**Product:** benchtop delta robot cell that takes small loose parts from bulk and lays them out in order

**Who needs it and why**
- A rental firm lends cells by the month to small assembly shops that still sort parts by hand.
- Each hirer brings different parts. Cells are moved often, cleaned in a hurry and run by people new to robots.

**What it must do**
- Handle parts of up to 0.3 kg, at 50 parts a minute.
- Set each part down within 0.2 mm, at any heading, anywhere in a field of 200 x 150 mm.
- Hold 2 kg of parts in bulk.
- Change to another part without new feeding hardware.
- Let the hirer remove the placing surface with a hand key, to fit their own fixtures.

**Limits**
- Bench space, with everything that sticks out: 480 mm wide, 850 mm deep, 800 mm high.
- Mass: 65 kg at most, for the firm's lifting trolley.
- Supply: 230 V, 1,000 W at most; shop air at 0.5 to 0.7 MPa.
- Surroundings: dusty workshops, 10 to 35 °C.

**Safety**
- Emergency stop to EN 60204-1, and a connection for the hirer's guard, which has two contacts.
- A stop must not throw the part that is being carried.
- A person must be able to move the robot by hand without drive power.

**Service**
- The rental workshop reaches all electrical equipment without taking the robot off.
- Worn joints are replaced with ordinary keys.

**Volume and cost**
- 200 cells a year.
- Build cost: at most €12,000 each.
- One-off tooling: at most €10,000 for the whole product.

## Design

**1. What sets the size of the robot**

Fifty parts a minute leaves 1.2 s each. I take 3.3 g as the working acceleration. The moving load is 0.3 kg of part, about 0.36 kg of platform with its motor, nozzle and shafts, and half the rods' 0.15 kg, so about 0.74 kg. It needs 0.74 × 32.4 = 24 N.

The farthest points from the robot's centre are the lower camera at 170 mm and a corner of the placing field, 100 mm aside and 150 mm forward, at 180 mm. I design for a radius of 190 mm.

**2. Stacking the cell to fit the bench**

The tray is 180 mm deep and the table 176 mm, so together they already exceed the 334 mm base. The table therefore overhangs the front, and the hopper stands on a beam behind. The electrical cabinet is 162 mm high. Stood on edge beside the cell it would make the width about 587 mm, against 480 allowed. Below the deck it would lift the table by its own height. It goes on top, and the robot hangs from its floor.

Two 20 mm side plates carry this head. Below the head their front edges stay well back, because the left elbow passes in front of its plate. Base, side plates and top plate are aluminium 6061. In steel these four would add about 32 kg to an estimated 55 kg and break the mass limit.

**3. Feeding any part without new hardware**

A bowl feeder needs tracks shaped for each part, so it loses. A flat tray is shaken instead, over a backlight, and an upper camera finds the parts by their outlines. A new part then needs only new settings.

- *Tray drive.* Four voice coils hang under the ends of two flexures. Each flexure is two 0.76 mm spring steel leaves with arms 68.5 mm free. Stiffness is 4 × 12EI/L³ = 57 N/mm. With about 0.9 kg moving, the tray rings at 40 Hz. A 1.5 mm stroke bends the leaves to 3Eδt/L² = 150 MPa. The coils give 28 N continuously and 88 N at peak. The springs need 86 N at full stroke, so the tray runs near resonance.
- *Throw direction.* Rise and tilt in step move parts to the front, the rear or a side.
- *Hopper.* An electromagnet shakes a stainless trough on two leaf springs that lean 16°. The leaves give 134 N/mm against about 1.1 kg of effective mass, so about 56 Hz. Its 30 N needs this resonance too. The counterweight stands on rubber mounts, and a tail weight keeps the throw forward along the whole trough.

The trough overhangs the tray's rear. The cup's centre therefore works only in a zone of 174 x 64 mm at the front, and the feeder must gather parts there.

**4. Shoulders without backlash**

A planetary gear with 5 arcminutes of play moves a 135 mm arm's tip by 0.2 mm, the whole placing tolerance. I use a size 17 strain wave gear, whose crossed roller bearing carries the arm directly.

- *Speed.* The circular spline is the output, so 30:1 acts as 31:1. At 3,000 rpm the shoulder turns at 580°/s and the elbow moves at 1.37 m/s.
- *Gear torque.* If one arm took the 24 N and the 7 N of weight square to itself, it would need 31 × 0.135 = 4.2 N m. The drive gives 7.5 N m rated and 16 N m peak. The rest is for the arm's own inertia and for places where the rods lean and their force grows.
- *Motor torque.* Rotor and wave generator, taken as discs, have about 3.3 × 10⁻⁵ kg m². At the arm's 240 rad/s² they need 0.25 N m, and the load adds about 0.18. The 100 W servo peaks at 1.1 N m.

**5. A linkage that survives hirers**

Ball cups held by springs are cheap, but a knock pulls them apart. Each rod end gets a fork on a cross shaft instead, with preloaded ball bearings on both axes. A shoulder screw and nut release each fork.

Arms, forks and platform are aluminium 7075, whose harder seats suit repeated bearing changes. Rods are 9 mm carbon tubes, 272 mm between pins. A fork swing of 48° gives 272 × sin 48° = 202 mm sideways.

**6. Holding and measuring the part**

Shop air drives an ejector, so no vacuum pump is needed. The 32 mm cup seals on 31 mm and pulls 45 N at 0.6 bar. Carrying 0.3 kg sideways at 3.3 g with friction of 0.5 needs 0.3 × 32.4 / 0.5 + 3 = 22 N.

- The cup hangs on a plunger that gives 5 mm when a part lies high. Its lapped stem has at most 0.020 mm of play, which lets the cup's lip stray 0.048 mm each way.
- A hollow-shaft stepper turns the nozzle directly and brings the vacuum through its shaft. At its rated 0.03 N m, a 40 mm square part of 0.3 kg turns 180° in about 0.2 s.
- A part can shift as the cup seals, so one camera over the tray is not enough. A lower camera measures the part on the cup.

**7. Stopping without throwing the part**

Cutting motor power at once would leave the arms to coast or jerk on their brakes. The safety relay first orders a ramp at 3.3 g. After 0.2 s it removes torque and closes the brakes. The vacuum stays on. A held button releases the brakes, so that the arms can be moved by hand.

**8. Making 200 a year within the tooling limit**

A mould for the tray alone would take most of the tooling money, so nothing is moulded or cast.

- *Plates, brackets, arms, forks, tray:* milled, with fits that must align cut in one set-up where possible.
- *Cabinet, feeder housing, trough, camera hood:* laser-cut sheet, bent or rolled, welded where needed. Constant thickness and open bends suit this.
- *Shafts, nozzle, plunger:* turned; the nozzle's bore is honed and the plunger lapped.
- *Posts, push rods, flexure clamps, beam:* sawn from standard bar or tube.
- *Bought:* servos, gears, bearings, voice coils, hopper magnet, cameras, drives, controller, safety relay and pneumatics.

**9. Cables and hoses**

Motor cables rise through split grommets into the cabinet. The nozzle's tube and lead follow the rear arm and one rod each, with a loop at every joint. Clips under the mount and over the platform keep the loops' pull off the fittings. Feeder, hopper and lower camera leads climb behind the right side plate to one split gland, so they enter with their plugs on.

**10. Assembly and service**

1. Lay the deck on the base; dowel and bolt the side plates.
2. Build the feeder and fix it from above; add beam and hopper, lower camera and table.
3. Build the three drives, screw them to the mount, then add rods and platform.
4. Hang robot and upper camera under the top plate; bolt this head on.
5. Fit the equipment, lower the cabinet wall, fit the rear panel and wire from above.
6. Slide the lid's catches under the wall's ledges, fix it with two rear screws and calibrate.

In service, the lid opens the whole cabinet from above. The tray lifts off its magnets. The table lifts off its four posts once four set screws are loosened.

**11. Check against the brief**

- *Payload 0.3 kg:* cup met where it grips over the part's centre of mass, 45 N against 22 N; shoulder torque at the edge of reach to be tested.
- *50 parts a minute:* to be tested. From the middle of the picking zone over the lower camera to the middle of the field and back is 570 mm, about 0.5 s at 1.37 m/s with its ramps, and four 40 mm lifts take 0.3 s. That leaves 0.4 s for gripping and release, but only about 0.1 s between the farthest corners. If the cup needs longer, the ejector must move nearer to it.
- *0.2 mm:* to be tested. Solid side plates would give about 760 N/mm sideways, so 24 N moves the head 0.03 mm. With some 25 kg on top it sways near 28 Hz, and the plates' openings lower that. This is the frame's weak spot: before release the sway has to be worked out with the openings, and if it takes too much of the tolerance, a brace must join the side plates above the hopper.
- *Any heading:* met, ±180°.
- *Field 200 x 150 mm:* met, farthest corner 180 mm, against 190 mm of reach. The table's front right corner, at 220 mm, is out of reach.
- *2 kg in bulk:* to be tested; a full trough shifts the resonance, so the IO board has to retune the magnet as the trough empties.
- *No new feeding hardware:* met for parts that the cup can grip; small ones need a smaller cup on the same barb.
- *Removable surface:* met; seven M5 threads lie in the base below it, and one beside it.
- *Size:* met. The cell at rest is 425 mm wide; with the robot's joints at their farthest over camera and field it takes about 430 x 770 x 722 mm, against 480 x 850 x 800 mm.
- *Mass:* met by estimate, 55 kg against 65 kg.
- *Supply:* met in steady running, with three 100 W servos and a 240 W supply, about 540 W before losses; short peaks to be tested, and the drives' torque limits lowered if they pass 1,000 W. Air passes a filter regulator made for 0.7 MPa; whether the ejector still draws 0.6 bar at 0.5 MPa is to be tested.
- *Dust and 35 °C:* both fans have filters; cabinet temperature to be tested.
- *Emergency stop, guard connection, carried part:* provided; stopping to be tested. The overlay behind the emergency stop is still grey and must become yellow there, as EN 60204-1 asks.
- *Moving by hand:* provided while the 24 V supply is on; the effort through the gears is to be tested. With the mains off, the brakes would hold a trapped hand fast, so I won't release the design until a small 24 V battery, which the model still lacks and which is still to be sized and placed, feeds the release button.
- *Service access:* met. The cabinet opens from above, and the feeder's board comes out upward once tray, frame and light are off.
- *Ordinary keys:* partly missed. A key and a small spanner release each rod with its forks, but the cross shafts' clips need pliers and the pressed bearings a press. Before the first hire, the firm must therefore stock arms, platforms and rods with their shafts, forks and bearings already fitted, so that a worn joint is exchanged whole; this costs spares and a new calibration, and whether a key reaches all 16 screws of a hanging arm has to be tried. The firm has yet to be asked whether it agrees to this.
- *Build cost and tooling:* not costed; before release both must be priced, against €12,000 a cell and €10,000 for all tooling. Milled and folded pieces, standard bar and bought drives serve them.

design.py (build123d, millimetres) builds the pieces and their assembly, and ends with product, the parts list, where each made piece names the folder of its shop programs. Part 1 of 4:

FILE: design.py
"""Benchtop delta robot feeding cell: hopper, backlit vibrating feeder, delta robot, two cameras and a placement table."""

import math
from functools import cache

from build123d import *
from build123d.topology import topo_explore_connected_faces


# ---------------------------------------------------------------- standard sizes
PITCH = {2.5: 0.45, 3: 0.5, 4: 0.7, 5: 0.8, 6: 1, 8: 1.25, 16: 1, 32: 1.5}
CLEAR = {2.5: 2.9, 3: 3.4, 4: 4.5, 5: 5.5, 6: 6.6, 8: 9}
COUNTERBORE = {3: 6, 4: 8, 5: 10, 6: 11, 8: 14}
CAP_HEAD = {3: 5.5, 4: 7, 5: 8.5, 6: 10, 8: 13}
KEY = {2.5: 2, 3: 2.5, 4: 3, 5: 4, 6: 5, 8: 6}
SUNK_HEAD = 2.24  # ISO 10642: head diameter over thread diameter
DOWEL, DOWEL_L, DOWEL_TIGHT, DOWEL_SLIP = 6, 20, 5.98, 6.02
SHEET, THIN_SHEET = 1.52, 1.21
BOARD_T, BOARD_R, BOARD_HOLE = 1.6, 2, 3.2
LEAD_IN = 0.5
EDGE_BREAK = 0.25  # on cut edges that a hand meets: chamfered on the mill, tumbled, or brushed where a piece is too large for the tumbler
CLINCH_HOLE, FLOAT_HOLE = 5.4, 5.5  # for M4; the second takes up the scatter of the folded and welded hood

# ---------------------------------------------------------------- frame
WIDTH, DEPTH, HEIGHT, CORNER = 400, 334, 695, 20
RIGHT, REAR = WIDTH / 2, DEPTH / 2
BASE_T = 18.5
DECK_Z = BASE_T + SHEET
BENCH_HOLES, BENCH_BORE = [(-161, -143), (0, -143), (161, -143), (-188, 2), (188, 2)], 15  # the first, under the camera's plate, is a spare
FIXTURE_HOLES = [(-45, -104), (0, -104), (45, -104), (90, -104), (-45, -140), (45, -140), (90, -140), (156, -117)]
SIDE_T, SIDE_FRONT, SIDE_KNEE, SIDE_NECK, SIDE_NOSE, SIDE_TOP = 20, 73, 278, (19, 505), -22, 533
SIDE_X = RIGHT - SIDE_T / 2
SIDE_POCKET, SIDE_POCKET_DEPTH = [(144, 507), (52, 507), (106, 289), (144, 289)], 10
SIDE_SLOT, SIDE_SLOT_AT = (43, 149), (121.5, 144.5)
SIDE_POCKET_HOLES, SIDE_SMALL_HOLE, SIDE_SMALL_D, SIDE_LOW_HOLE = [(127, 421), (127, 307)], (91, 455), 4.5, (156, 128)
FOOT_SCREWS, FOOT_DOWELS = (83, 108, 132, 157), (95.5, 144.5)
HEAD_SCREWS, HEAD_DOWELS = (-8, 46, 100, 154), (19, 127)
TOP_T, TOP_GAP, TONGUE_W = 15, 2, 344
FLOOR_Z = SIDE_TOP + TOP_T

# ---------------------------------------------------------------- cabinet
WALL_Z, BEVEL = SIDE_TOP + 0.5, 22
WALL_TOP = HEIGHT - SHEET
BEVEL_Z = HEIGHT - BEVEL - SHEET * math.sqrt(2)  # where the top's underside meets the front wall
LEDGE_Y, LEDGE_W, RELIEF, RELIEF_DEPTH = (-72, 97), 15, 1.6, 5
RETURN_W = 20  # rear flanges
# The top is a lid: it slides back until two catches lie under the ledges, and two screws through the rear panel draw it home
LID_FLANGE, LID_SCREWS = (340, 19), [(s * 120, HEIGHT - 11) for s in (-1, 1)]
CATCH, CATCH_X, CATCH_REACH, CATCH_PLAY, CATCH_RAMP = (40, 10), RIGHT - 10, 12, 0.3, (5, 2)
LUG_Y, LUG_L, LUG_W, LUG_H, LUG_PITCH = -85, 80, 21, 18, 50
LUG_SCREW_X = RIGHT - 16
LUG_SCREWS = [(s * LUG_SCREW_X, LUG_Y + k * LUG_PITCH / 2) for s in (-1, 1) for k in (-1, 1)]
OVERLAY, OVERLAY_T, OVERLAY_Z = (250, 50), 0.3, 603.5
BUTTON_Z, BUTTON_X, PANEL_HOLE = 607, (-105, -35, 35, 105), 16.2
RELEASE_AT = (-22, BUTTON_Z)  # the brake release button, in the right wall
LAMP_AT, LAMP_D, LAMP_BASE = (161, -123), 30, 12
PANEL_W, PANEL_Z = WIDTH - 8, (WALL_Z + 0.5, WALL_TOP)
PANEL_WALL_SCREWS = [(s * (RIGHT - 12), z) for s in (-1, 1) for z in (575, 675)]
PANEL_PLATE_SCREWS = [(x, SIDE_TOP + TOP_T / 2) for x in (-130, 0, 130)]
FAN, FAN_T, FAN_PITCH, FILTER_T = 80, 25, 71.5, 4
FANS = [(-112, 620), (88, 620)]  # a fan blows toward its struts: the first has them inside and blows in between the drives, the second outside and draws out past the power supply
INLET_AT, INLET = (17, 600), (28, 48)
SOCKETS = [(2, 655), (32, 655)]  # network, guard; their inner plugs have free room over the contactor
REGULATOR_AT = (-45, 636)  # nothing stands under its bowl
GLAND_AT, GLAND, GLAND_HOLE, GLAND_CIRCLE = (154, 580), 32, 32.5, 14  # split, so that leads go in with their plugs on
# The servo drives lie one over another, with air between them; their plugs look to the right, where the cables have room to turn
SERVO_DRIVE, SERVO_DRIVE_AT, DRIVE_POST_L, DRIVE_TAB_PITCH, BATTERY = (105, 150, 40), (-128.5, 44), 45, 85, (56, 18, 18)
DRIVE_PLUGS = {"motor": (-62, 18, 22), "encoder": (-41, 16, 35), "mains": (-20, 16, 22), "logic": (-2, 12, 20), "safety": (14, 12, 20), "brake": (30, 12, 20),
               "bus": (49, 16, 25), "earth": (67, 8, 8)}  # place along the face, width, and how far each stands out
PLUG_H, PLUG_WAYS = 30, 9  # a plug takes the lead that comes and the one that goes on, this far over and under its middle
CONTROLLER, CONTROLLER_AT = (120, 80, 42), (-115, -100)
STEPPER_DRIVE, STEPPER_DRIVE_AT = (50, 54, 28), (19, -26)
EJECTOR, EJECTOR_AT = (20, 80, 66), (91, -40)
TAB, TAB_T = 6, 2  # a case's screws stand this far beyond its ends, in tabs this thick
RAIL_AT, RAIL_L, RAIL_W, RAIL_H, RAIL_PITCH = (76, 58), 210, 35, 7.5, 180
SUPPLY, BREAKER, CONTACTOR, SAFETY_RELAY, TERMINALS = (63, 124, 105), (35, 84, 68), (45, 70, 72), (22.5, 100, 100), (26, 56, 42)
RAIL_X = {"supply": 148, "breaker": 87, "contactor": -4.5, "relay": 57, "terminals": 32}
IO_BOARD, IO_BOARD_AT, BOARD_INSET, STANDOFF_L = (72, 130), (139, -85), 4.5, 8
IO_PLUGS = {"stop": (-28, -46), "start": (-28, -30), "reset": (-28, -14), "ejector": (-28, 6), "relay": (-28, 26), "bus": (-28, 44),
            "lamp": (28, -46), "fans": (28, -30), "hopper": (27, -10), "feeder": (27, 10), "interlock": (27, 29), "supply": (27, 44)}
EARTH_BAR, EARTH_BAR_AT, EARTH_BAR_PITCH, EARTH_WAYS = (66, 8, 10), (3, 112), 78, [7 * k for k in range(-4, 5)]
EARTH_AT, PANEL_EARTH_AT, HOOD_EARTH_AT, LID_EARTH_AT, LOCK_WASHER_T = (-18, 150), (62, 564), (RIGHT - 12, 625), (0, HEIGHT - 11), 0.5
MOTOR_CABLE, SIGNAL_CABLE, HOPPER_CABLE = 6.5, 6, 4  # the second: encoders, cameras and feeder
CLIP_HEIGHTS, CLIP_LANES = (190, 340, 490), (-5.5, 0.7, 6.2)
GROMMET_HOLE, GROMMET_BORE, RISER_R = 26, 15, 46

# ---------------------------------------------------------------- robot
ROBOT_AT, ARM_AZIMUTHS = (0, -91), (41, 161, 281)
SHOULDER_R, SHOULDER_Z, ARM_L, ROD_L, ROD_PITCH, WRIST_R = 55, 430, 135, 272, 70, 36
PLATFORM_AT = Vector(3.5, -95.5, 239)
ARM_UP, ARM_DOWN, FORK_SWING = 35, 80, 48  # this swing gives a working radius of 190 to 205
GEAR_RATIO = 30
MOUNT_T = 22
MOUNT_LOBE = [(12, -25), (61, -25), (69, -19), (69, -5)]
MOUNT_SCREWS, MOUNT_DOWEL, MOUNT_BORE = [(48, -3), (26, 8)], (37, 2.5), 20
BRACKET_T, BRACKET_S, BRACKET_TOP = 15, 10, SIDE_TOP - MOUNT_T - SHOULDER_Z  # _S: along the shoulder, from the arm's middle toward the motor
BRACKET_OUTLINE = [(-43, BRACKET_TOP), (-43, -30), (-26, -46), (26, -46), (43, -30), (43, 33), (28, 51), (12, 51), (12, BRACKET_TOP)]
BRACKET_WEB, BRACKET_BORE, BRACKET_HOLE = 6, 62, (-25, 65)
BRACKET_SCREWS, BRACKET_DOWELS = (-35, 4), (-22, -9)
GEAR_D, GEAR_W, GEAR_CIRCLE, GEAR_RECESS = 80, 18, 74, 62  # strain wave gear, size 17, hat type
OUTPUT_D, OUTPUT_CIRCLE, OUTPUT_SCREWS, OUTPUT_PILOT = 60, 54, 16, 42
GEAR_S = BRACKET_S + BRACKET_WEB
ADAPTER_S, ADAPTER_DISC, ADAPTER_T, ADAPTER_SPIGOT = GEAR_S + GEAR_W, 6, 10, 1.5
SERVO_S = ADAPTER_S + ADAPTER_T
SERVO, SERVO_L, SERVO_FLANGE, SERVO_PILOT, SERVO_CIRCLE, SERVO_SHAFT, SERVO_SHAFT_L = 60, 77.5, 6.5, 50, 70, 8, 25  # flat 60 mm servo of 100 W, with its brake
SERVO_SEAL = (54, 1.2)  # recess for an O-ring 50 x 1.5 round the servo's pilot
POWER_PLUG, ENCODER_PLUG, PLUG_Y = (-6, 41), (10, 69), 39  # across and along the servo
FIT = 0.02  # comes off a spigot
ARM_T, HUB_R, ARM_WAIST, ARM_WAIST_AT, ARM_WEB = 15, 32, 9.5, 115, 3
ARM_POCKETS = [[(119, 6.5), (98, 6.5), (109, -7.5)], [(104, -6.5), (92.5, 8), (85, -7.5)], [(89, 7), (67, 9.5), (80.5, -8.5)], [(76, -8.5), (62, 11), (54, -12.5)]]
ARM_ROOT_POCKET, ARM_POCKET_R, ZERO_PIN = [(58, 11.5), (34, 17.5), (34, -17.5), (50, -13.5)], 1.7, 41
ARM_SPIGOT, ARM_RELIEF = 2, (14, 5)
ZERO_ANGLE, ZERO_DEPTH = -30, 3.5  # a 4 mm gauge pin through the arm finds the bracket's hole at this angle
LOOM_D, LOOM_SCREW, TIE_W, TIE_T, ARM_TIE, ROD_TIES = 4, (0, -9), 2.5, 1, 100, (55, 150)  # the nozzle's tube and lead
# Both are gripped under the mount and again over the platform, so that no terminal, plug or push-in port takes the pull of their loops
MOUNT_CLIP, CLIP_POSTS, CLIP_POST_L, CLIP_TURNS = (36, -5), [(19.5, s * 7.5) for s in (1, -1)], 15, (-40, 200)
BARREL, BARREL_W, SEAT_LEAD_IN = 23, 24, 0.3
BEARING_BORE, BEARING_D, BEARING_W, BEARING_FLANGE = 8, 16, 5, (18, 1.1)  # F688
BEARING_FACE, BEARING_SEAT = BARREL_W / 2 + BEARING_FLANGE[1], BEARING_D - 0.01
SHAFT_D, SHAFT_END, COLLAR, TONGUE_T, TONGUE_L = BEARING_BORE - 0.01, 4.5, (10.4, 2), 5, 17.5
CLIP_GROOVE, CLIP_T = (6, 0.8), 0.7  # DIN 6799
# A wave spring under the clip preloads each shaft's two bearings with 40 N, twice what the rods pull along it
WAVE_SPRING, WAVE_SPRING_L = (8.2, 10.6), 2.2
CLIP_SEAT = BEARING_FACE + WAVE_SPRING_L + CLIP_T  # the groove's far wall
# Each fork has a ball bearing in each cheek. Its pin clamps both inner rings to the bosses of the shaft's tongue; one outer ring is pressed in, and a wave washer preloads the other with 10 N
PIN, PIN_HEAD, PIN_THREAD, BOSS_D, BOSS_W = 3, (5, 2), (2.5, 3), 4.6, 6.2
PIN_BEARING_D, PIN_BEARING_W, PIN_BEARING_FLANGE = 8, 4, (9.5, 0.9)  # F693
PIN_FACE, PIN_SEATS = BOSS_W / 2 + PIN_BEARING_W, (PIN_BEARING_D - 0.01, PIN_BEARING_D + 0.01)
WAVE_WASHER, WAVE_WASHER_FREE, WAVE_WASHER_L = (8.1, 10), 0.7, 0.4
FORK_W, FORK_T, FORK_L, FORK_GAP, FORK_THROAT, FORK_THROAT_R, FORK_SOCKET = 12, 14, 26, 6.8, 13.5, 2.2, (9.1, 9)
FLANGE_SEAT, FLANGE_RECESS = PIN_FACE - PIN_BEARING_FLANGE[1], 10.2
ROD_D, ROD_BORE = 9, 7
ROD_START = FORK_L - FORK_SOCKET[1]
PLATFORM_T, PLATFORM_HUB, PLATFORM_R, PLATFORM_FLOOR, LUG_BEVEL = 20, 24, 47, 3.5, 5
STEPPER, STEPPER_L, STEPPER_PILOT, STEPPER_PITCH, STEPPER_SHAFT, STEPPER_TURN = 28, 27, 22, 23, 5, 45  # NEMA 11 face
STEPPER_Z, STEPPER_SHAFT_L, STEPPER_CAP = PLATFORM_FLOOR - PLATFORM_T / 2, 11, 9
NOZZLE_D, NOZZLE_L, NOZZLE_SOCKET, NOZZLE_BORE, NOZZLE_SCREW = 12, 24, 7.8, 2, 3.6
# The cup hangs on a sprung plunger, which gives way to a part that lies on another or on edge. Its spring presses with 2.4 N, more than the 1.7 with which the vacuum
# draws it in, and with 6.4 N at the stroke's end; a pin in a blind keyway turns it and keeps it in
PLUNGER_BORE, PLUNGER_FIT, PLUNGER_GUIDE, PLUNGER_STROKE, PLUNGER_FLANGE = (6, 15), 0.008, 9.5, 5, (10, 1.5)  # a lapped stem in a honed bore, H6/g6
PLUNGER_PIN, PLUNGER_PIN_AT, KEYWAY = (2, 4), 2.5, (2.03, 7.5, 1.1)  # the pin, from the nozzle's end; the keyway's width, length and depth
SPRING_WIRE, SPRING_D, SPRING_COILS, SPRING_FREE, SPRING_POCKET = 0.4, 4, 7, 13.5, (4.4, 5)
SPRING_L = PLUNGER_BORE[1] - PLUNGER_GUIDE + SPRING_POCKET[1]
PLUNGER_L = PLUNGER_GUIDE + PLUNGER_STROKE + PLUNGER_FLANGE[1]  # down to the cup's seat
NOZZLE_BARB, NOZZLE_NECK = (8, 4), (6.4, 2)  # diameter and length
NOZZLE_Z, CUP_D, CUP_L = -10.5, 32, 10  # this cup pulls 45 N, twice what the full payload needs at 3.3 g; smaller ones for small parts go on the same barb

# ---------------------------------------------------------------- feeder; heights from the deck
FEEDER_AT, FEEDER, FEEDER_H, FEEDER_R = (23, 31), (262, 180), 121.5, 12
FEEDER_BASE_T, FEEDER_INSET, RIM_GAP = 8, 4, 3
FEEDER_BOLTS, BOLT_ACCESS = (226, 160), 9.5  # with the tray off, the feeder's bolts are reached through the frame
HOUSING_LUG_X = FEEDER[0] / 2 - THIN_SHEET
HOUSING_SCREWS = (2 * (HOUSING_LUG_X + LUG_SCREW_X - RIGHT + SHEET), LUG_PITCH)
FRAME_Z, FRAME_T, FRAME_WINDOW = 95, 4.76, (210, 160)
# The frame stands by four push rods on the ends of two flexures, 57 N/mm in all, and rings at 40 Hz. The coils hang free in their magnets, so it can rise and tilt.
# It tilts about the flexures, 51 under the tray's floor: rise and tilt in step throw the parts aslant, to the front, the rear or a side
SHAKE, TILT = 1.5, 1
COILS, COIL_D, COIL_H, COIL_POLE, COIL_GAP, COIL_WALL, COIL_CAP = (228, 118), 29, 31, 16, 1.1, 1.8, 3
# A flexure is two leaves between brass shims, gripped by round edges. Each arm is 68.5 free, so the full stroke bends it to 150 MPa
FLEXURE_T, FLEXURE_LEAVES, SHIM_T, FLEXURE_CLAMP_T, GRIP_R, POST_PITCH = 0.76, 2, 0.3, 3, 1, 72
FLEXURE_SCREW_PITCH, PUSH_ROD, PUSH_ROD_TAP = 12, (9.525, 25.4), 9
FLEXURE_DOWEL, FLEXURE_DOWEL_DEPTH, FLEXURE_DOWEL_FITS = (3, 14), 6, (2.98, 3.02)  # dowels lead from the base through posts and leaves to each coil, and centre it in its magnet
PACK_T = FLEXURE_LEAVES * (FLEXURE_T + SHIM_T) + SHIM_T
PUSH_ROD_L = (FRAME_Z - FEEDER_BASE_T - PACK_T) / 2  # the same piece is a post under a flexure
FLEXURE_Z = FEEDER_BASE_T + PUSH_ROD_L
POST_SCREW_SINK, FRAME_SCREW_SEAT = 3.4, (6.5, 2)  # the frame's screws float in their seats, so that they don't strain the flexures
LIGHT_BOARD, SHELF_POST_L, SHELF_T, LIGHT_SLOT, LIGHT_POST_L, DIFFUSER_T = (208, 174), 60, 2.66, (16, 16), 12, 3
BUMPER, ROD_BUMPER_Z, SHELF_EARS = (8, 6), 9.6, (215, 140)  # four on the diffuser's posts, 1.7 under the frame, and four on the push rods, 1.7 under the shelf's ears
DRIVER_BOARD = (130, 90)
COIL_PLUGS, DRIVER_PLUGS = (114, 40), {"inlet": (38, 35), "light": (12, 37)}
FEEDER_SOCKET, FEEDER_SOCKET_HOLE = Pos(75, FEEDER[1] / 2, 36) * Rot(-90, 0, 0), 16.2  # M16 panel thread
TRAY_Z = FRAME_Z + FRAME_T
TRAY_H, TRAY_MOUTH, TRAY_MOUTH_R, TRAY_SLOPE = FEEDER_H - TRAY_Z, (217, 168), 9, 15
TRAY_FLOOR, TRAY_FLOOR_T, TRAY_SCREWS = (234, 170), 3, (222, 154)
TRAY_GRIPS, TRAY_GRIP_DEPTH, TRAY_GRIP_WALL = [(-67, 29), (33, 63)], 13, 2.5
MAGNETS, MAGNET, TRAY_PIN, TRAY_PIN_X = (248.4, 148), (10, 4), (8, 10), 123.5  # four pairs hold 80 N; the full stroke lifts the tray with 25
MAGNET_SEAT, TRAY_PIN_TIGHT = 10.1, 7.98
PICK_X, PICK_Y = (-64, 110), (-32, 32)  # where the cup's middle may go in the tray, in the cell's plan: the cup clears the rim, and every fork and rod stays 8 off the trough
TRAY_PIN_NOSE, TRAY_LEAD_IN, TRAY_EDGE = (3.5, 3.2), 0.6, 0.8  # nose and lead-in find the tray from 2.9 aside

# ---------------------------------------------------------------- hopper; heights from the deck
HOPPER_X = FEEDER_AT[0]
BEAM, BEAM_WALL, BEAM_R, BEAM_Y = (76.2, 50.8), 4.763, 3, (130, 476)
BEAM_BOLTS, BEAM_ACCESS = [(s * 22, y) for s in (-1, 1) for y in (138, 160)], 12
BEAM_PLATE, BEAM_PLATE_T = (64, REAR - BEAM_Y[0]), 4.76  # inside the beam, it clamps the whole foot down to the base
BEAM_SIDE_HOLES = [(311, 22, 11), (293, 33, 4.5), (279, 33, 4.5)]
# On mounts of 40 N/mm each, the hopper sways, pitches and bounces at 10, 20 and 30 Hz, far under the drive's 57; full or empty, less than 10 N of it reaches the beam
BUFFER, BUFFERS = (10, 10), [(s * 18, y) for s in (-1, 1) for y in (222, 385)]
WEIGHT_W, WEIGHT_Z = 49, (BEAM[1] + BUFFER[1], 90)
WEIGHT_COUNTERBORE = 8  # its depth
LEAN, LEAF_Y, LEAF_SPAN = 16, 204, 205  # the front leaf's seat passes LEAF_Y at the height of its lower screws
LEAF_W, LEAF_T, LEAF_SCREW_Z, LEAF_SCREW_PITCH, CLAMP_H, CLAMP_T = 44, 0.76, (84, 133), 24, 12, 3.04
LEAF_PITCH = (LEAF_SCREW_Z[1] - LEAF_SCREW_Z[0]) / math.cos(math.radians(LEAN))
CARRIER_Z = (126, 140)
# A tail weight behind the rear leaf brings the counterweight's centre of mass toward the line of throw, so that the trough throws forward from end to end
TAIL_END, TAIL_Z, TAIL_GAP, TAIL_R = 474, (75, 134), 11, 10  # its foot ends at the first height, and it stands this far off the leaf's seat
TAIL_SCREWS, TAIL_GRIP = [(s * 12, 68) for s in (-1, 1)], 30
COVER_OUTLINE, COVER_SCREWS = [(186, 77), (424, 77), (424, 124.5), (204, 124.5)], [(233, 84), (318, 84), (403, 84)]
COVER_HOLE, COVER_HOLE_D = (372, 107), 8  # for the magnet's lead
MAGNET_Y, MAGNET_GAP, MAGNET_SCREWS, ARMATURE_SCREWS, HOPPER_SHAKE = 300, 1, [(-14, 348), (14, 348)], [(-12, 291), (12, 291)], 0.5
TROUGH_W, TROUGH_Y, TROUGH_H, TROUGH_LIP, TROUGH_KNEE, TROUGH_KNEE_R, TROUGH_R = 108, (100, 435), 81, 60, 175, 25, 2
TROUGH_ANGLE, ANGLE_L, TROUGH_SCREWS = (16, 14), 170, [(y, 131) for y in (250, 395)]  # two angles under the floor take the screws, so that it is smooth inside
ANGLE_Y = (TROUGH_SCREWS[0][0] + TROUGH_SCREWS[1][0]) / 2
STRAP_W, STRAP_HOLES = 25, 50

# ---------------------------------------------------------------- table and cameras
TABLE_AT, TABLE, TABLE_T, TABLE_Z = (20, -164), (260, 176), 10, 120
POSTS, TABLE_POST = [(TABLE_AT[0] + s * 85, y) for s in (-1, 1) for y in (-152, -85)], (9.525, TABLE_Z - TABLE_T - DECK_Z, 5, 12.5)
# The table lifts off its posts: a dowel stands in each, and a set screw from the side locks it
TABLE_DOWEL, TABLE_DOWEL_DEPTH, TABLE_DOWEL_FITS, POST_SOCKET, POST_LOCK = (4, 16), 6, (3.98, 4.02), 11, 5
LENS_AT, UPPER_LENS_AT = (-170, -90), (45, 55)
CAMERA_PLATE, CAMERA_PLATE_T = ((-223, -175), (-79, -58)), 6
CAMERA_PLATE_SCREWS = [(-104, -157), (-104, -80)]
CAMERA, CAMERA_H, CAMERA_OFFSET, SINK_H = (70, 100), 27, -25, 15  # the body's middle lies this far from the lens
CAMERA_SCREWS = [(x, CAMERA_OFFSET + y) for x in (-22, 22) for y in (-30, 30)]
UPPER_PLATE, UPPER_PLATE_PITCH = (CAMERA[0] + 24, CAMERA[1]), (CAMERA[0] + 12, 60)  # for the upper camera
SINK_FINS, SINK_GROOVE = [8.8 * k for k in range(-3, 4)], (4.4, 12)
LENS_D, LENS_L, LENS_COLLAR, CAMERA_BROW = 29, 41, 4, (14, 2)
HOOD_W, HOOD_L, HOOD_H, HOOD_FOOT, HOOD_HOLE, HOOD_HOLES = 81, 64, 89, 12.5, 34, 52
HOOD_SCREWS = (HOOD_W + 16, 40)

UP, DOWN = (Align.CENTER, Align.CENTER, Align.MIN), (Align.CENTER, Align.CENTER, Align.MAX)
FLIP = Rot(180, 0, 0)
FACE_FRONT, FACE_REAR, FACE_LEFT, FACE_RIGHT = Rot(90, 0, 0), Rot(-90, 0, 0), Rot(0, -90, 0), Rot(0, 90, 0)


# ---------------------------------------------------------------- patterns and features
def corners(size, at=(0, 0)):
    return [(at[0] + i * size[0] / 2, at[1] + k * size[1] / 2) for i in (-1, 1) for k in (-1, 1)]


def turned(point, angle):
    return tuple(Vector(*point).rotate(Axis.Z, angle))[:2]


def ring(diameter, angles):
    return [turned((diameter / 2, 0), a) for a in angles]


def on(z, points, facing=Rot()):
    """Places at height z; their own +Z looks out of the face."""
    return [Pos(x, y, z) * facing for x, y in points]


def upright(y, points, facing):
    """Places (x, z) on a face that looks to the front or the rear."""
    return [Pos(x, y, z) * facing for x, z in points]


def within(frame, places):
    return [frame * place for place in places]


def tab_screws(size, at=(0, 0)):
    return [(at[0], at[1] + s * (size[1] / 2 + TAB)) for s in (-1, 1)]


def board_holes(size, at=(0, 0)):
    return corners((size[0] - 2 * BOARD_INSET, size[1] - 2 * BOARD_INSET), at)


def in_pairs(points):
    """The two screws at an end of each push rod."""
    return [(x, y + s * FLEXURE_SCREW_PITCH / 2) for x, y in points for s in (-1, 1)]


def drill(places, d, depth):
    with Locations(*places):
        Cylinder(d / 2, depth, align=DOWN, mode=Mode.SUBTRACT)


def tap(places, size, depth):
    """A blind thread; the drill goes three pitches deeper."""
    drill(places, size, depth)
    drill(places, round(size - PITCH[size], 1), depth + 3 * PITCH[size])


def counterbore(places, size, head_depth, depth):
    drill(places, CLEAR[size], depth)
    drill(places, COUNTERBORE[size], head_depth)


def chamfer_mouth(places, d, width=LEAD_IN):
    with Locations(*places):
        Cone(d / 2, d / 2 + width, width, align=DOWN, mode=Mode.SUBTRACT)


def countersink(places, size, depth):
    drill(places, CLEAR[size], depth)
    chamfer_mouth(places, CLEAR[size], (SUNK_HEAD * size - CLEAR[size]) / 2)


def cut_edges(piece):
    """The square edges along the outline of a sheet or the ends of a tube; holes are left out."""
    def square(edge):
        a, b = (Face(face).normal_at(edge @ 0.5) for face in topo_explore_connected_faces(edge, piece.part))
        return abs(a.dot(b)) < 0.5
    return [edge for edge in piece.edges() if edge.length > 2 * SHEET and not edge.is_closed and square(edge)]


def outline(points, radius=0, rounded=None):
    """A polygon with all corners rounded, or those whose numbers are given."""
    with BuildSketch(mode=Mode.PRIVATE) as sketch:
        with BuildLine():
            Polyline(*points, close=True)
        make_face()
        if radius:
            chosen = [Vector(*p) for k, p in enumerate(points) if rounded is None or k in rounded]
            fillet([v for v in sketch.vertices() if any((Vector(v) - p).length < 1e-6 for p in chosen)], radius)
    return sketch.sketch


def lathe(points, mode=Mode.ADD):
    """Revolves the (radius, z) outline about Z."""
    revolve(Plane.XZ * outline(points), Axis.Z, mode=mode)


def strip(points, t, radius):
    """The section of a strip folded square: points run along its middle, radius is the inner one."""
    with BuildSketch(mode=Mode.PRIVATE) as sketch:
        with BuildLine():
            FilletPolyline(*points, radius=radius + t / 2)
            offset(amount=t / 2, side=Side.BOTH)
        make_face()
        for end, before in ((points[0], points[1]), (points[-1], points[-2])):
            with Locations(Location(end, math.degrees(math.atan2(end[1] - before[1], end[0] - before[0])))):
                Rectangle(t, 1.2 * t, align=(Align.MIN, Align.CENTER), mode=Mode.SUBTRACT)
    return sketch.sketch


def footprint(inset=0):
    """The plan of base and cabinet."""
    x, y = RIGHT - inset, REAR - inset
    return outline([(-x, -y), (x, -y), (x, y), (-x, y)], CORNER - inset, (0, 1))


def both_sides(ys):
    return [(s * SIDE_X, y) for s in (-1, 1) for y in ys]


def under_robot(points, arms=ARM_AZIMUTHS):
    """Points given along and across an arm, for each of the arms, in the cell's plan."""
    return [tuple(c + v for c, v in zip(ROBOT_AT, turned(p, a))) for a in arms for p in points]


THIRDS = (0, 120, 240)
GEAR_HOLES = ring(GEAR_CIRCLE, range(15, 360, 30))
GEAR_SCREWS = ring(GEAR_CIRCLE, [a for a in range(15, 360, 30) if a % 90 != 45])
SERVO_SCREWS = ring(SERVO_CIRCLE, range(45, 360, 90))
ARM_SCREWS = ring(OUTPUT_CIRCLE, [k * 360 / OUTPUT_SCREWS for k in range(OUTPUT_SCREWS)])
STEPPER_SCREWS = corners((STEPPER_PITCH, STEPPER_PITCH))
BRACKET_MID = -(BRACKET_S + BRACKET_T / 2)
GROMMETS = [*under_robot([(RISER_R, -SERVO_S)]), *under_robot([(88, 10)], ARM_AZIMUTHS[:1])]
UPPER_CAMERA = Pos(*UPPER_LENS_AT, SIDE_TOP - CAMERA_PLATE_T) * Rot(0, 0, 90) * FLIP
UPPER_PLATE_SCREWS = [tuple((UPPER_CAMERA * Pos(*p)).position)[:2] for p in corners(UPPER_PLATE_PITCH, (0, CAMERA_OFFSET))]
RAIL_SCREWS = [(RAIL_AT[0] + s * RAIL_PITCH / 2, RAIL_AT[1]) for s in (-1, 1)]
DRIVE_TABS = (DRIVE_TAB_PITCH, SERVO_DRIVE[1] + 2 * TAB)
DRIVE_POSTS = corners(DRIVE_TABS, SERVO_DRIVE_AT)
CASE_SCREWS = [p for size, at in [(CONTROLLER, CONTROLLER_AT), (STEPPER_DRIVE, STEPPER_DRIVE_AT), (EJECTOR, EJECTOR_AT)] for p in tab_screws(size, at)]
HOPPER_BOLTS = [(HOPPER_X + x, y) for x, y in BEAM_BOLTS]
SCREWS_FROM_ABOVE = [*corners(FEEDER_BOLTS, FEEDER_AT), *CAMERA_PLATE_SCREWS]
EARTH_BAR_SCREWS = [(EARTH_BAR_AT[0] + s * EARTH_BAR_PITCH / 2, EARTH_BAR_AT[1]) for s in (-1, 1)]
GLAND_WAYS = ring(GLAND_CIRCLE, (150, 270, 30))
FLEXURES, LIGHT_POSTS = [(0, s * COILS[1] / 2) for s in (-1, 1)], board_holes(LIGHT_BOARD)
FLEXURE_ENDS, FLEXURE_POSTS = ([(s * pitch / 2, y) for _, y in FLEXURES for s in (-1, 1)] for pitch in (COILS[0], POST_PITCH))
FAN_SCREWS = [p for at in FANS for p in corners((FAN_PITCH, FAN_PITCH), at)]


# ================================================================ frame
def make_base_plate():
    with BuildPart() as plate:
        extrude(footprint(), BASE_T, dir=(0, 0, 1))
        drill(on(BASE_T, BENCH_HOLES), CLEAR[8], BASE_T)
        drill(on(BASE_T, BENCH_HOLES), BENCH_BORE, 9)
        tap(on(BASE_T, FIXTURE_HOLES), 5, 10)
        tap(on(BASE_T, SCREWS_FROM_ABOVE), 5, 12)
        tap(on(BASE_T, HOPPER_BOLTS), 6, 13)
        drill(on(BASE_T, both_sides(FOOT_DOWELS)), DOWEL_TIGHT, DOWEL_L / 2)
        counterbore(on(0, both_sides(FOOT_SCREWS), FLIP), 8, 8.5, BASE_T)
        counterbore(on(0, POSTS, FLIP), 5, 6, BASE_T)
    return plate.part


def make_deck():
    with BuildPart() as deck:
        with BuildSketch():
            add(footprint())
            with Locations(*both_sides([(SIDE_FRONT + REAR) / 2])):
                Rectangle(SIDE_T + 0.6, REAR - SIDE_FRONT + 0.6, mode=Mode.SUBTRACT)
            for points, d in ((BENCH_HOLES, BENCH_BORE), (FIXTURE_HOLES + SCREWS_FROM_ABOVE + POSTS, CLEAR[5]), (HOPPER_BOLTS, CLEAR[6])):
                with Locations(*points):
                    Circle(d / 2, mode=Mode.SUBTRACT)
        extrude(amount=SHEET)
        chamfer(cut_edges(deck), EDGE_BREAK)
    return deck.part


def side_plate(outer):
    """Stands in the cell's y and z; outer is the way along x that its pocket looks."""
    face = Plane.YZ.offset(outer * SIDE_T / 2)
    out = FACE_RIGHT if outer > 0 else FACE_LEFT
    at = lambda points, depth: [Pos(outer * (SIDE_T / 2 - depth), y, z) * out for y, z in points]
    edge = [(REAR, BASE_T), (REAR, SIDE_TOP), (SIDE_NOSE, SIDE_TOP), (SIDE_NOSE, SIDE_NECK[1]), SIDE_NECK, (SIDE_FRONT, SIDE_KNEE), (SIDE_FRONT, BASE_T)]
    with BuildPart() as plate:
        extrude(face * outline(edge, 11, (3, 4)), SIDE_T, dir=(-outer, 0, 0))
        extrude(face * outline(SIDE_POCKET, 12), SIDE_POCKET_DEPTH, dir=(-outer, 0, 0), mode=Mode.SUBTRACT)
        with BuildSketch(Plane.YZ):
            with Locations(SIDE_SLOT_AT):
                RectangleRounded(*SIDE_SLOT, 14)
        extrude(amount=SIDE_T, both=True, mode=Mode.SUBTRACT)
        counterbore(at(SIDE_POCKET_HOLES, SIDE_POCKET_DEPTH), 5, 5, SIDE_T)
        counterbore(at([SIDE_LOW_HOLE], 0), 5, 6, SIDE_T)
        drill(at([SIDE_SMALL_HOLE], SIDE_POCKET_DEPTH), SIDE_SMALL_D, SIDE_T)
        for z, facing, screws, dowels in ((BASE_T, FLIP, FOOT_SCREWS, FOOT_DOWELS), (SIDE_TOP, Rot(), HEAD_SCREWS, HEAD_DOWELS)):
            tap(on(z, [(0, y) for y in screws], facing), 8, 17)
            drill(on(z, [(0, y) for y in dowels], facing), DOWEL_SLIP, DOWEL_L / 2 + 1)
    return plate.part


def make_left_side_plate():
    return side_plate(-1)


def make_right_side_plate():
    return side_plate(1)


def make_top_plate():
    """The cabinet's floor, which carries the robot and cools the drives."""
    with BuildPart() as plate:
        with BuildSketch():
            add(footprint(TOP_GAP))
            with Locations((0, REAR - TOP_GAP)):
                Rectangle(TONGUE_W + 12, 2 * TOP_GAP)
            with Locations(*[(s * (TONGUE_W / 2 + 6), REAR - TOP_GAP + 10) for s in (-1, 1)]):
                Circle(10, mode=Mode.SUBTRACT)
        extrude(amount=TOP_T)
        drill(on(TOP_T, both_sides(HEAD_SCREWS)), CLEAR[8], TOP_T)
        counterbore(on(TOP_T, under_robot(MOUNT_SCREWS)), 6, 6.5, TOP_T)
        drill(on(TOP_T, GROMMETS), GROMMET_HOLE, TOP_T)
        tap(on(TOP_T, [*DRIVE_POSTS, *CASE_SCREWS, *RAIL_SCREWS, *EARTH_BAR_SCREWS, EARTH_AT]), 4, 8.5)
        tap(on(TOP_T, board_holes(IO_BOARD, IO_BOARD_AT)), 3, 7)
        drill(on(0, LUG_SCREWS, FLIP), FLOAT_HOLE, TOP_T)
        drill(on(0, LUG_SCREWS, FLIP), COUNTERBORE[5], 4.5)
        tap(on(0, UPPER_PLATE_SCREWS, FLIP), 4, 7.5)
        drill(on(0, both_sides(HEAD_DOWELS) + under_robot([MOUNT_DOWEL], ARM_AZIMUTHS[:2]), FLIP), DOWEL_TIGHT, DOWEL_L / 2)
        tap(upright(REAR, [(x, z - SIDE_TOP) for x, z in PANEL_PLATE_SCREWS], FACE_REAR), 4, 8.5)
    return plate.part


# ================================================================ cabinet
def corner_height(angle):
    """The wall's upper edge in a front corner, from the front (0) round to the side (90)."""
    return BEVEL_Z + CORNER * (1 - math.cos(math.radians(angle)))


def make_cabinet_wall():
    """Left, front and right in one strip, with ledges for the top and flanges for the rear panel."""
    x, y, centre = RIGHT - SHEET / 2, REAR - SHEET / 2, (RIGHT - CORNER, CORNER - REAR)
    knee = (WALL_TOP - BEVEL_Z - REAR, WALL_TOP)
    with BuildPart() as wall:
        with BuildSketch(Plane.XY.offset(WALL_Z)):
            add(footprint())
            add(footprint(SHEET), mode=Mode.SUBTRACT)
            with Locations((0, REAR)):
                Rectangle(2 * WIDTH, 20, mode=Mode.SUBTRACT)
            add(strip([(x, REAR - 12), (x, y), (RIGHT - RETURN_W, y)], SHEET, SHEET))
            split(bisect_by=Plane.YZ)
        extrude(amount=WALL_TOP - WALL_Z)
        with Locations((0, -REAR, BEVEL_Z)):
            Box(2 * centre[0], 10, BEVEL + 5, align=UP, mode=Mode.SUBTRACT)
        over_corner = [Pos(*centre, corner_height(a)) * Rot(0, 0, a - 90) * Plane.XZ.location * outline([(CORNER - 4, 0), (CORNER + 2, 0), (CORNER + 2, 30), (CORNER - 4, 30)]) for a in range(0, 91, 10)]
        loft(over_corner, mode=Mode.SUBTRACT)
        over_side = [(centre[1], corner_height(90)), knee, (knee[0] + 5, WALL_TOP), (knee[0] + 5, HEIGHT), (centre[1], HEIGHT)]
        extrude(Plane.YZ * outline(over_side, SHEET, (1,)), WIDTH, dir=(1, 0, 0), mode=Mode.SUBTRACT)
        with Locations((RIGHT, sum(LEDGE_Y) / 2, WALL_TOP - RELIEF_DEPTH)):
            Box(10, LEDGE_Y[1] - LEDGE_Y[0] + 2 * RELIEF, 10, align=UP, mode=Mode.SUBTRACT)
        ledge = strip([(x, WALL_TOP - 10), (x, WALL_TOP - SHEET / 2), (RIGHT - LEDGE_W, WALL_TOP - SHEET / 2)], SHEET, SHEET)
        extrude(Plane.XZ.offset(-LEDGE_Y[0]) * ledge, LEDGE_Y[1] - LEDGE_Y[0], dir=(0, 1, 0))
        mirror(about=Plane.YZ)
        chamfer(cut_edges(wall), EDGE_BREAK)
        drill(upright(-REAR, [(x, BUTTON_Z) for x in BUTTON_X], FACE_FRONT), PANEL_HOLE, SHEET)
        drill([Pos(RIGHT, *RELEASE_AT) * FACE_RIGHT], PANEL_HOLE, SHEET)
        drill(upright(REAR, PANEL_WALL_SCREWS, FACE_REAR), CLINCH_HOLE, SHEET)
        drill(upright(REAR, [HOOD_EARTH_AT], FACE_REAR), 4, SHEET)
    return wall.part


def make_cabinet_top():
    """The lid with its bevel, whose corners follow the wall's, and a flange inside the rear panel."""
    knee, slope = WALL_TOP - BEVEL_Z - REAR, math.sqrt(2)
    bevel = Plane((0, -REAR, BEVEL_Z), x_dir=(1, 0, 0), z_dir=(0, -1, 1))
    with BuildPart() as top:
        with BuildSketch(Plane.YZ):
            with BuildLine():
                under = FilletPolyline((-REAR, BEVEL_Z), (knee, WALL_TOP), (REAR, WALL_TOP), radius=SHEET)
                over = FilletPolyline((-REAR - SHEET / slope, BEVEL_Z + SHEET / slope), (BEVEL - REAR, HEIGHT), (REAR, HEIGHT), radius=2 * SHEET)
                Line(under @ 0, over @ 0)
                Line(under @ 1, over @ 1)
            make_face()
        extrude(amount=RIGHT, both=True)
        with BuildSketch(bevel):
            with Locations((0, CORNER * slope / 2 - 1)):
                Rectangle(WIDTH + 2, CORNER * slope + 2)
            with Locations(*[(s * (RIGHT - CORNER), CORNER * slope) for s in (-1, 1)]):
                Ellipse(CORNER, CORNER * slope, mode=Mode.SUBTRACT)
            with Locations((0, CORNER * slope)):
                Rectangle(WIDTH - 2 * CORNER, 2 * CORNER * slope, mode=Mode.SUBTRACT)
        extrude(amount=2 * SHEET, both=True, mode=Mode.SUBTRACT)
        with Locations((0, REAR, HEIGHT)):
            Box(LID_FLANGE[0] + 2 * RELIEF, 2 * RELIEF_DEPTH, SHEET, align=DOWN, mode=Mode.SUBTRACT)
        y, z = REAR - SHEET / 2, HEIGHT - SHEET / 2
        extrude(Plane.YZ * strip([(REAR - 10, z), (y, z), (y, HEIGHT - LID_FLANGE[1])], SHEET, SHEET), LID_FLANGE[0] / 2, both=True)
        on_flange = lambda at: at.Y > 0 and abs(at.X) < (LID_FLANGE[0] + RELIEF) / 2
        chamfer([edge for edge in cut_edges(top) if not on_flange(edge.center())], EDGE_BREAK)
        drill(on(HEIGHT, [LAMP_AT]), PANEL_HOLE, SHEET)
        drill(upright(REAR, LID_SCREWS, FACE_REAR), CLINCH_HOLE, SHEET)
        drill(upright(REAR, [LID_EARTH_AT], FACE_REAR), 4, SHEET)
    return top.part


def make_lid_catch():
    """Lies flat: the lid is at y = 0, and the ledge begins at x = 0."""
    (length, height), slot, (ramp, drop) = CATCH, SHEET + CATCH_PLAY, CATCH_RAMP
    back, root = CATCH_REACH - length, -2
    with BuildPart() as catch:
        extrude(outline([(back, 0), (back, -height), (CATCH_REACH, -height), (CATCH_REACH, -slot - drop), (CATCH_REACH - ramp, -slot), (root, -slot), (root, 0)], 1, (1, 2, 3, 5)), SHEET, dir=(0, 0, 1))
    return catch.part


def make_cabinet_lug():
    """An angle inside the wall, screwed to the top plate; the wall lies at x = 0."""
    with BuildPart() as lug:
        extrude(Plane.XZ * strip([(-SHEET / 2, LUG_H), (-SHEET / 2, SHEET / 2), (-LUG_W, SHEET / 2)], SHEET, SHEET), LUG_L / 2, both=True)
        drill(on(SHEET, [(LUG_SCREW_X - RIGHT + SHEET, s * LUG_PITCH / 2) for s in (-1, 1)]), CLINCH_HOLE, SHEET)
    return lug.part


def make_rear_panel():
    """Lies flat: its x is the cell's x, its y the cell's z."""
    with BuildPart() as panel:
        with BuildSketch():
            with Locations((0, sum(PANEL_Z) / 2)):
                RectangleRounded(PANEL_W, PANEL_Z[1] - PANEL_Z[0], 3)
            round_holes = ((PANEL_WALL_SCREWS + PANEL_PLATE_SCREWS + LID_SCREWS, FLOAT_HOLE), (FAN_SCREWS + [PANEL_EARTH_AT], CLEAR[4]), (FANS, FAN - 5),
                           (SOCKETS + [REGULATOR_AT], PANEL_HOLE), ([GLAND_AT], GLAND_HOLE))
            for points, d in round_holes:
                with Locations(*points):
                    Circle(d / 2, mode=Mode.SUBTRACT)
            with Locations(INLET_AT):
                RectangleRounded(INLET[0] + 0.3, INLET[1] + 0.3, 1, mode=Mode.SUBTRACT)
        extrude(amount=SHEET)
        chamfer([edge for face in panel.faces().filter_by(Plane.XY) for edge in face.outer_wire().edges()], EDGE_BREAK)
    return panel.part


def make_overlay():
    with BuildPart() as overlay:
        with BuildSketch():
            RectangleRounded(*OVERLAY, 10)
            with Locations(*[(x, BUTTON_Z - OVERLAY_Z) for x in BUTTON_X]):
                Circle(PANEL_HOLE / 2, mode=Mode.SUBTRACT)
        extrude(amount=OVERLAY_T)
    return overlay.part


def bare_board(size, holes):
    with BuildPart() as board:
        with BuildSketch():
            RectangleRounded(*size, BOARD_R)
            with Locations(*holes):
                Circle(BOARD_HOLE / 2, mode=Mode.SUBTRACT)
        extrude(amount=BOARD_T)
    return board.part


def make_io_board():
    return bare_board(IO_BOARD, board_holes(IO_BOARD))


# ================================================================ robot
def make_robot_mount():
    """Three lobes, one over each bracket; its underside lies at z = 0."""
    each = lambda points: [turned(p, a) for a in THIRDS for p in points]
    with BuildPart() as mount:
        extrude(outline(each(MOUNT_LOBE), 10, (0, 4, 8)), MOUNT_T, dir=(0, 0, 1))
        drill(on(MOUNT_T, [(0, 0)]), MOUNT_BORE, MOUNT_T)
        counterbore(on(MOUNT_T, each([(SHOULDER_R + x, BRACKET_MID) for x in BRACKET_SCREWS])), 6, 12, MOUNT_T)
        tap(on(MOUNT_T, each(MOUNT_SCREWS)), 6, 13.5)
        drill(on(MOUNT_T, each([MOUNT_DOWEL])[:2]), DOWEL_SLIP, DOWEL_L / 2 + 1)
        drill(on(0, each([(SHOULDER_R + x, BRACKET_MID) for x in BRACKET_DOWELS]), FLIP), DOWEL_SLIP, DOWEL_L / 2 + 1)
        tap(on(0, [MOUNT_CLIP], FLIP), 3, 7)
    return mount.part


def make_drive_bracket():
    """Z is the shoulder's axis, from the arm's side toward the motor; y is up."""
    with BuildPart() as bracket:
        extrude(outline(BRACKET_OUTLINE, 4.5, range(1, 8)), BRACKET_T, dir=(0, 0, 1))
        drill(on(BRACKET_T, [(0, 0)]), BRACKET_BORE, BRACKET_T)
        drill(on(BRACKET_T, [(0, 0)]), GEAR_D, BRACKET_T - BRACKET_WEB)
        chamfer_mouth(on(BRACKET_T, [(0, 0)]), GEAR_D)
        drill(on(0, GEAR_HOLES, FLIP), 3, BRACKET_WEB)
        drill(on(0, ring(2 * ZERO_PIN, [ZERO_ANGLE]), FLIP), 4, ZERO_DEPTH)
        tap(on(BRACKET_T, [BRACKET_HOLE]), 4, 8.5)
        tap(upright(BRACKET_TOP, [(x, BRACKET_T / 2) for x in BRACKET_SCREWS], FACE_REAR), 6, 13.5)
        drill(upright(BRACKET_TOP, [(x, BRACKET_T / 2) for x in BRACKET_DOWELS], FACE_REAR), DOWEL_TIGHT, DOWEL_L / 2)
    return bracket.part


def make_motor_adapter():
    with BuildPart() as adapter:
        Cylinder(GEAR_D / 2, ADAPTER_DISC, align=UP)
        with BuildSketch():
            Rectangle(SERVO, SERVO)
            Circle(GEAR_D / 2, mode=Mode.INTERSECT)
        extrude(amount=ADAPTER_T)
        Cylinder((GEAR_RECESS - FIT) / 2, ADAPTER_SPIGOT, align=DOWN)
        drill(on(ADAPTER_T, [(0, 0)]), SERVO_PILOT, ADAPTER_T + ADAPTER_SPIGOT)
        drill(on(ADAPTER_T, [(0, 0)]), *SERVO_SEAL)
        chamfer_mouth(on(ADAPTER_T - SERVO_SEAL[1], [(0, 0)]), SERVO_PILOT, SEAT_LEAD_IN)
        drill(on(ADAPTER_DISC, GEAR_SCREWS), CLEAR[3], ADAPTER_DISC)
        tap(on(ADAPTER_T, SERVO_SCREWS), 4, 6.7)
    return adapter.part

def make_upper_arm():
    """The shoulder at the origin, the elbow on +x; the gear is on the +z side."""
    root = turned((0, HUB_R), -22)
    barrel = outline([(ARM_L + x, y) for x, y in ring(BARREL / math.cos(math.pi / 8), [22.5 + 45 * k for k in range(8)])], 3)
    with BuildPart() as arm:
        with BuildSketch():
            with BuildLine():
                TangentArc((ARM_WAIST_AT, ARM_WAIST), root, tangent=(-1, 0))
                Polyline((ARM_WAIST_AT, ARM_WAIST), (ARM_L, ARM_WAIST), (ARM_L, 0))
                mirror(about=Plane.XZ)
                ThreePointArc(root, (-HUB_R, 0), (root[0], -root[1]))
            make_face()
            add(barrel)
            fillet([v for v in vertices() if abs(abs(v.Y) - ARM_WAIST) < 0.01 and ARM_WAIST_AT + 1 < v.X < ARM_L], 3.3)
        extrude(amount=ARM_T / 2, both=True)
        extrude(barrel, BARREL_W / 2, both=True)
        for side in (-1, 1):
            face = Plane.XY.offset(side * ARM_T / 2)
            for points in ARM_POCKETS:
                extrude(face * outline(points, ARM_POCKET_R), (ARM_T - ARM_WEB) / 2, dir=(0, 0, -side), mode=Mode.SUBTRACT)
            extrude(face * outline(ARM_ROOT_POCKET, ARM_POCKET_R), ARM_T / 5, dir=(0, 0, -side), mode=Mode.SUBTRACT)
        with Locations((0, 0, ARM_T / 2)):
            Cylinder((OUTPUT_PILOT - FIT) / 2, ARM_SPIGOT, align=UP)
        drill(on(ARM_T / 2 + ARM_SPIGOT, [(0, 0)]), *ARM_RELIEF)
        counterbore(on(-ARM_T / 2, ARM_SCREWS, FLIP), 3, 4, ARM_T)
        drill(on(ARM_T / 2, [(ZERO_PIN, 0)]), 4, ARM_T)
        tap(on(-ARM_T / 2, [LOOM_SCREW], FLIP), 3, 7)
        ends = [*on(BARREL_W / 2, [(ARM_L, 0)]), *on(-BARREL_W / 2, [(ARM_L, 0)], FLIP)]
        drill(ends[:1], BEARING_SEAT, BARREL_W)
        chamfer_mouth(ends, BEARING_SEAT, SEAT_LEAD_IN)
    return arm.part


def make_cross_shaft():
    """Along z, between a collar and a clip; the fork pins lie along x."""
    r, end, c = SHAFT_D / 2, ROD_PITCH / 2 + SHAFT_END, LEAD_IN
    near = CLIP_GROOVE[1] - CLIP_SEAT
    pins = [Pos(0, 0, z * ROD_PITCH / 2) * FACE_RIGHT for z in (-1, 1)]
    with BuildPart() as shaft:
        lathe([(0, -end), (r - c, -end), (r, c - end), (r, -CLIP_SEAT), (CLIP_GROOVE[0] / 2, -CLIP_SEAT), (CLIP_GROOVE[0] / 2, near), (r, near), (r, BEARING_FACE),
               (COLLAR[0] / 2, BEARING_FACE), (COLLAR[0] / 2, BEARING_FACE + COLLAR[1]), (r, BEARING_FACE + COLLAR[1]), (r, end - c), (r - c, end), (0, end)])
        with Locations(*[(x * (TONGUE_T + r) / 2, 0, z * (end - TONGUE_L / 2)) for x in (-1, 1) for z in (-1, 1)]):
            Box(r, 2 * SHAFT_D, TONGUE_L, mode=Mode.SUBTRACT)
        with Locations(*pins):
            Cylinder(BOSS_D / 2, BOSS_W)
            Cylinder(PIN / 2, SHAFT_D, mode=Mode.SUBTRACT)
    return shaft.part


def make_rod_fork():
    """The pin lies along z, the rod goes off along +x. The lower cheek has the tight seat, the upper one the sliding seat and room for the wave washer."""
    top, bottom, socket = Pos(0, 0, FORK_T / 2), Pos(0, 0, -FORK_T / 2) * FLIP, Pos(FORK_L, 0, 0) * FACE_RIGHT
    with BuildPart() as fork:
        with BuildSketch():
            Circle(FORK_W / 2)
            Rectangle(FORK_L, FORK_W, align=(Align.MIN, Align.CENTER))
        extrude(amount=FORK_T / 2, both=True)
        with BuildSketch(Plane.XZ):
            with Locations((FORK_THROAT - FORK_L / 2, 0)):
                RectangleRounded(FORK_L, FORK_GAP, FORK_THROAT_R)
        extrude(amount=FORK_W, both=True, mode=Mode.SUBTRACT)
        for face, seat, washer in zip((bottom, top), PIN_SEATS, (0, WAVE_WASHER_L)):
            recess = FORK_T / 2 - FLANGE_SEAT + washer
            drill([face], seat, FORK_T / 2)
            drill([face], FLANGE_RECESS, recess)
            chamfer_mouth([face * Pos(0, 0, -recess)], seat, 0.2)
        drill([socket], *FORK_SOCKET)
        chamfer_mouth([socket], FORK_SOCKET[0], LEAD_IN)
    return fork.part


def platform_plan():
    lug = [(PLATFORM_HUB, -BARREL_W / 2), (PLATFORM_R, -BARREL_W / 2), (PLATFORM_R, BARREL_W / 2), (PLATFORM_HUB, BARREL_W / 2)]
    return outline([turned(p, a) for a in THIRDS for p in lug], 3.3, (0, 3, 4, 7, 8, 11))


def make_platform():
    with BuildPart() as platform:
        extrude(platform_plan(), PLATFORM_T / 2, both=True)
        chamfer([e for e in platform.edges() if abs(e.center().Z) > 1 and math.hypot(e.center().X, e.center().Y) > PLATFORM_R - 0.1], LUG_BEVEL)  # clears the forks
        with BuildSketch(Plane.XY.offset(STEPPER_Z)):
            RectangleRounded(STEPPER + 0.6, STEPPER + 0.6, 3.3, rotation=STEPPER_TURN)
        extrude(amount=PLATFORM_T, mode=Mode.SUBTRACT)
        drill(on(STEPPER_Z, [(0, 0)]), STEPPER_PILOT, PLATFORM_FLOOR)
        countersink(on(-PLATFORM_T / 2, [turned(p, STEPPER_TURN) for p in STEPPER_SCREWS], FLIP), 2.5, PLATFORM_FLOOR)
        ends = [Rot(0, 0, a) * Pos(WRIST_R, s * BARREL_W / 2, 0) * facing for s, facing in ((1, FACE_REAR), (-1, FACE_FRONT)) for a in THIRDS]
        drill(ends[:3], BEARING_SEAT, BARREL_W)
        chamfer_mouth(ends, BEARING_SEAT, SEAT_LEAD_IN)
        tap(on(PLATFORM_T / 2, CLIP_POSTS), 3, 7)
    return platform.part


def make_nozzle():
    """Hangs from z = 0 on the motor's shaft and guides the plunger. It is pushed on 0.2 past the O-ring's touch, and locked."""
    r, c, end = NOZZLE_D / 2, LEAD_IN, on(-NOZZLE_L, [(0, 0)], FLIP)
    with BuildPart() as nozzle:
        lathe([(0, 0), (r - c, 0), (r, -c), (r, c - NOZZLE_L), (r - c, -NOZZLE_L), (0, -NOZZLE_L)])
        drill(on(0, [(0, 0)]), STEPPER_SHAFT, NOZZLE_SOCKET)
        drill(on(0, [(0, 0)]), NOZZLE_BORE, NOZZLE_L)
        drill(end, *PLUNGER_BORE)
        chamfer_mouth(end, PLUNGER_BORE[0], SEAT_LEAD_IN)
        drill([Pos(r, 0, -NOZZLE_SCREW) * FACE_RIGHT], 3, r)
        drill([Pos(r, 0, PLUNGER_PIN_AT - NOZZLE_L) * FACE_RIGHT], PLUNGER_PIN[0] - FIT, r)
    return nozzle.part


def make_plunger():
    """Hangs from z = 0: the spring's pocket, the keyway, a flange that ends the stroke, and the cup's barb."""
    r, flange, neck, barb, c = (PLUNGER_BORE[0] - PLUNGER_FIT) / 2, PLUNGER_FLANGE[0] / 2, NOZZLE_NECK[0] / 2, NOZZLE_BARB[0] / 2, SEAT_LEAD_IN
    shoulder, bead, tip = PLUNGER_FLANGE[1] - PLUNGER_L, -PLUNGER_L - NOZZLE_NECK[1], -PLUNGER_L - NOZZLE_BARB[1]
    width, length, depth = KEYWAY
    with BuildPart() as plunger:
        lathe([(0, 0), (r - c, 0), (r, -c), (r, shoulder), (flange, shoulder), (flange, -PLUNGER_L), (neck, -PLUNGER_L), (neck, bead), (barb, bead), (barb, tip + LEAD_IN), (barb - LEAD_IN, tip), (0, tip)])
        drill(on(0, [(0, 0)]), *SPRING_POCKET)
        drill(on(0, [(0, 0)]), NOZZLE_BORE, -tip)
        with BuildSketch(Plane.YZ.offset(r)):
            with Locations((0, PLUNGER_PIN_AT - PLUNGER_GUIDE + (PLUNGER_PIN[0] - length) / 2)):
                SlotOverall(length, width, rotation=90)
        extrude(amount=-depth, mode=Mode.SUBTRACT)
    return plunger.part


def make_plunger_spring():
    with BuildPart() as spring:
        Cylinder(SPRING_D / 2, SPRING_L, align=UP)
        drill(on(SPRING_L, [(0, 0)]), SPRING_D - 2 * SPRING_WIRE, SPRING_L)
    return spring.part


# ================================================================ feeder
def make_feeder_base():
    with BuildPart() as base:
        with BuildSketch():
            RectangleRounded(FEEDER[0] - FEEDER_INSET, FEEDER[1] - FEEDER_INSET, FEEDER_R - FEEDER_INSET / 2)
        extrude(amount=FEEDER_BASE_T)
        drill(on(FEEDER_BASE_T, corners(FEEDER_BOLTS)), CLEAR[5], FEEDER_BASE_T)
        drill(on(FEEDER_BASE_T, board_holes(DRIVER_BOARD) + LIGHT_POSTS), 3, FEEDER_BASE_T)
        countersink(on(0, corners(HOUSING_SCREWS) + corners(COILS), FLIP), 4, FEEDER_BASE_T)
        counterbore(on(0, in_pairs(FLEXURE_POSTS), FLIP), 3, POST_SCREW_SINK, FEEDER_BASE_T)
        drill(on(0, FLEXURE_POSTS, FLIP), FLEXURE_DOWEL_FITS[1], FEEDER_BASE_T)
    return base.part


def make_feeder_housing():
    """One strip, rolled at the corners and welded at the rear; it stands on two lugs like the cabinet's."""
    with BuildPart() as housing:
        with BuildSketch(Plane.XY.offset(FEEDER_BASE_T)):
            RectangleRounded(*FEEDER, FEEDER_R)
            offset(amount=-THIN_SHEET, mode=Mode.SUBTRACT)
        extrude(amount=FRAME_Z - RIM_GAP - FEEDER_BASE_T)
        chamfer(housing.edges().filter_by(Plane.XY), EDGE_BREAK)
        drill([FEEDER_SOCKET], FEEDER_SOCKET_HOLE, THIN_SHEET)
    return housing.part


def make_shaker_frame():
    with BuildPart() as frame:
        with BuildSketch():
            RectangleRounded(*FEEDER, FEEDER_R)
            RectangleRounded(*FRAME_WINDOW, 8, mode=Mode.SUBTRACT)
        extrude(amount=FRAME_T)
        drill(on(FRAME_T, in_pairs(FLEXURE_ENDS)), CLEAR[3], FRAME_T)
        drill(on(FRAME_T, in_pairs(FLEXURE_ENDS)), *FRAME_SCREW_SEAT)
        drill(on(FRAME_T, corners(FEEDER_BOLTS)), BOLT_ACCESS, FRAME_T)
        drill(on(FRAME_T, corners(MAGNETS)), MAGNET_SEAT, MAGNET[1])
        drill(on(FRAME_T, [(s * TRAY_PIN_X, 0) for s in (-1, 1)]), TRAY_PIN_TIGHT, FRAME_T)
    return frame.part
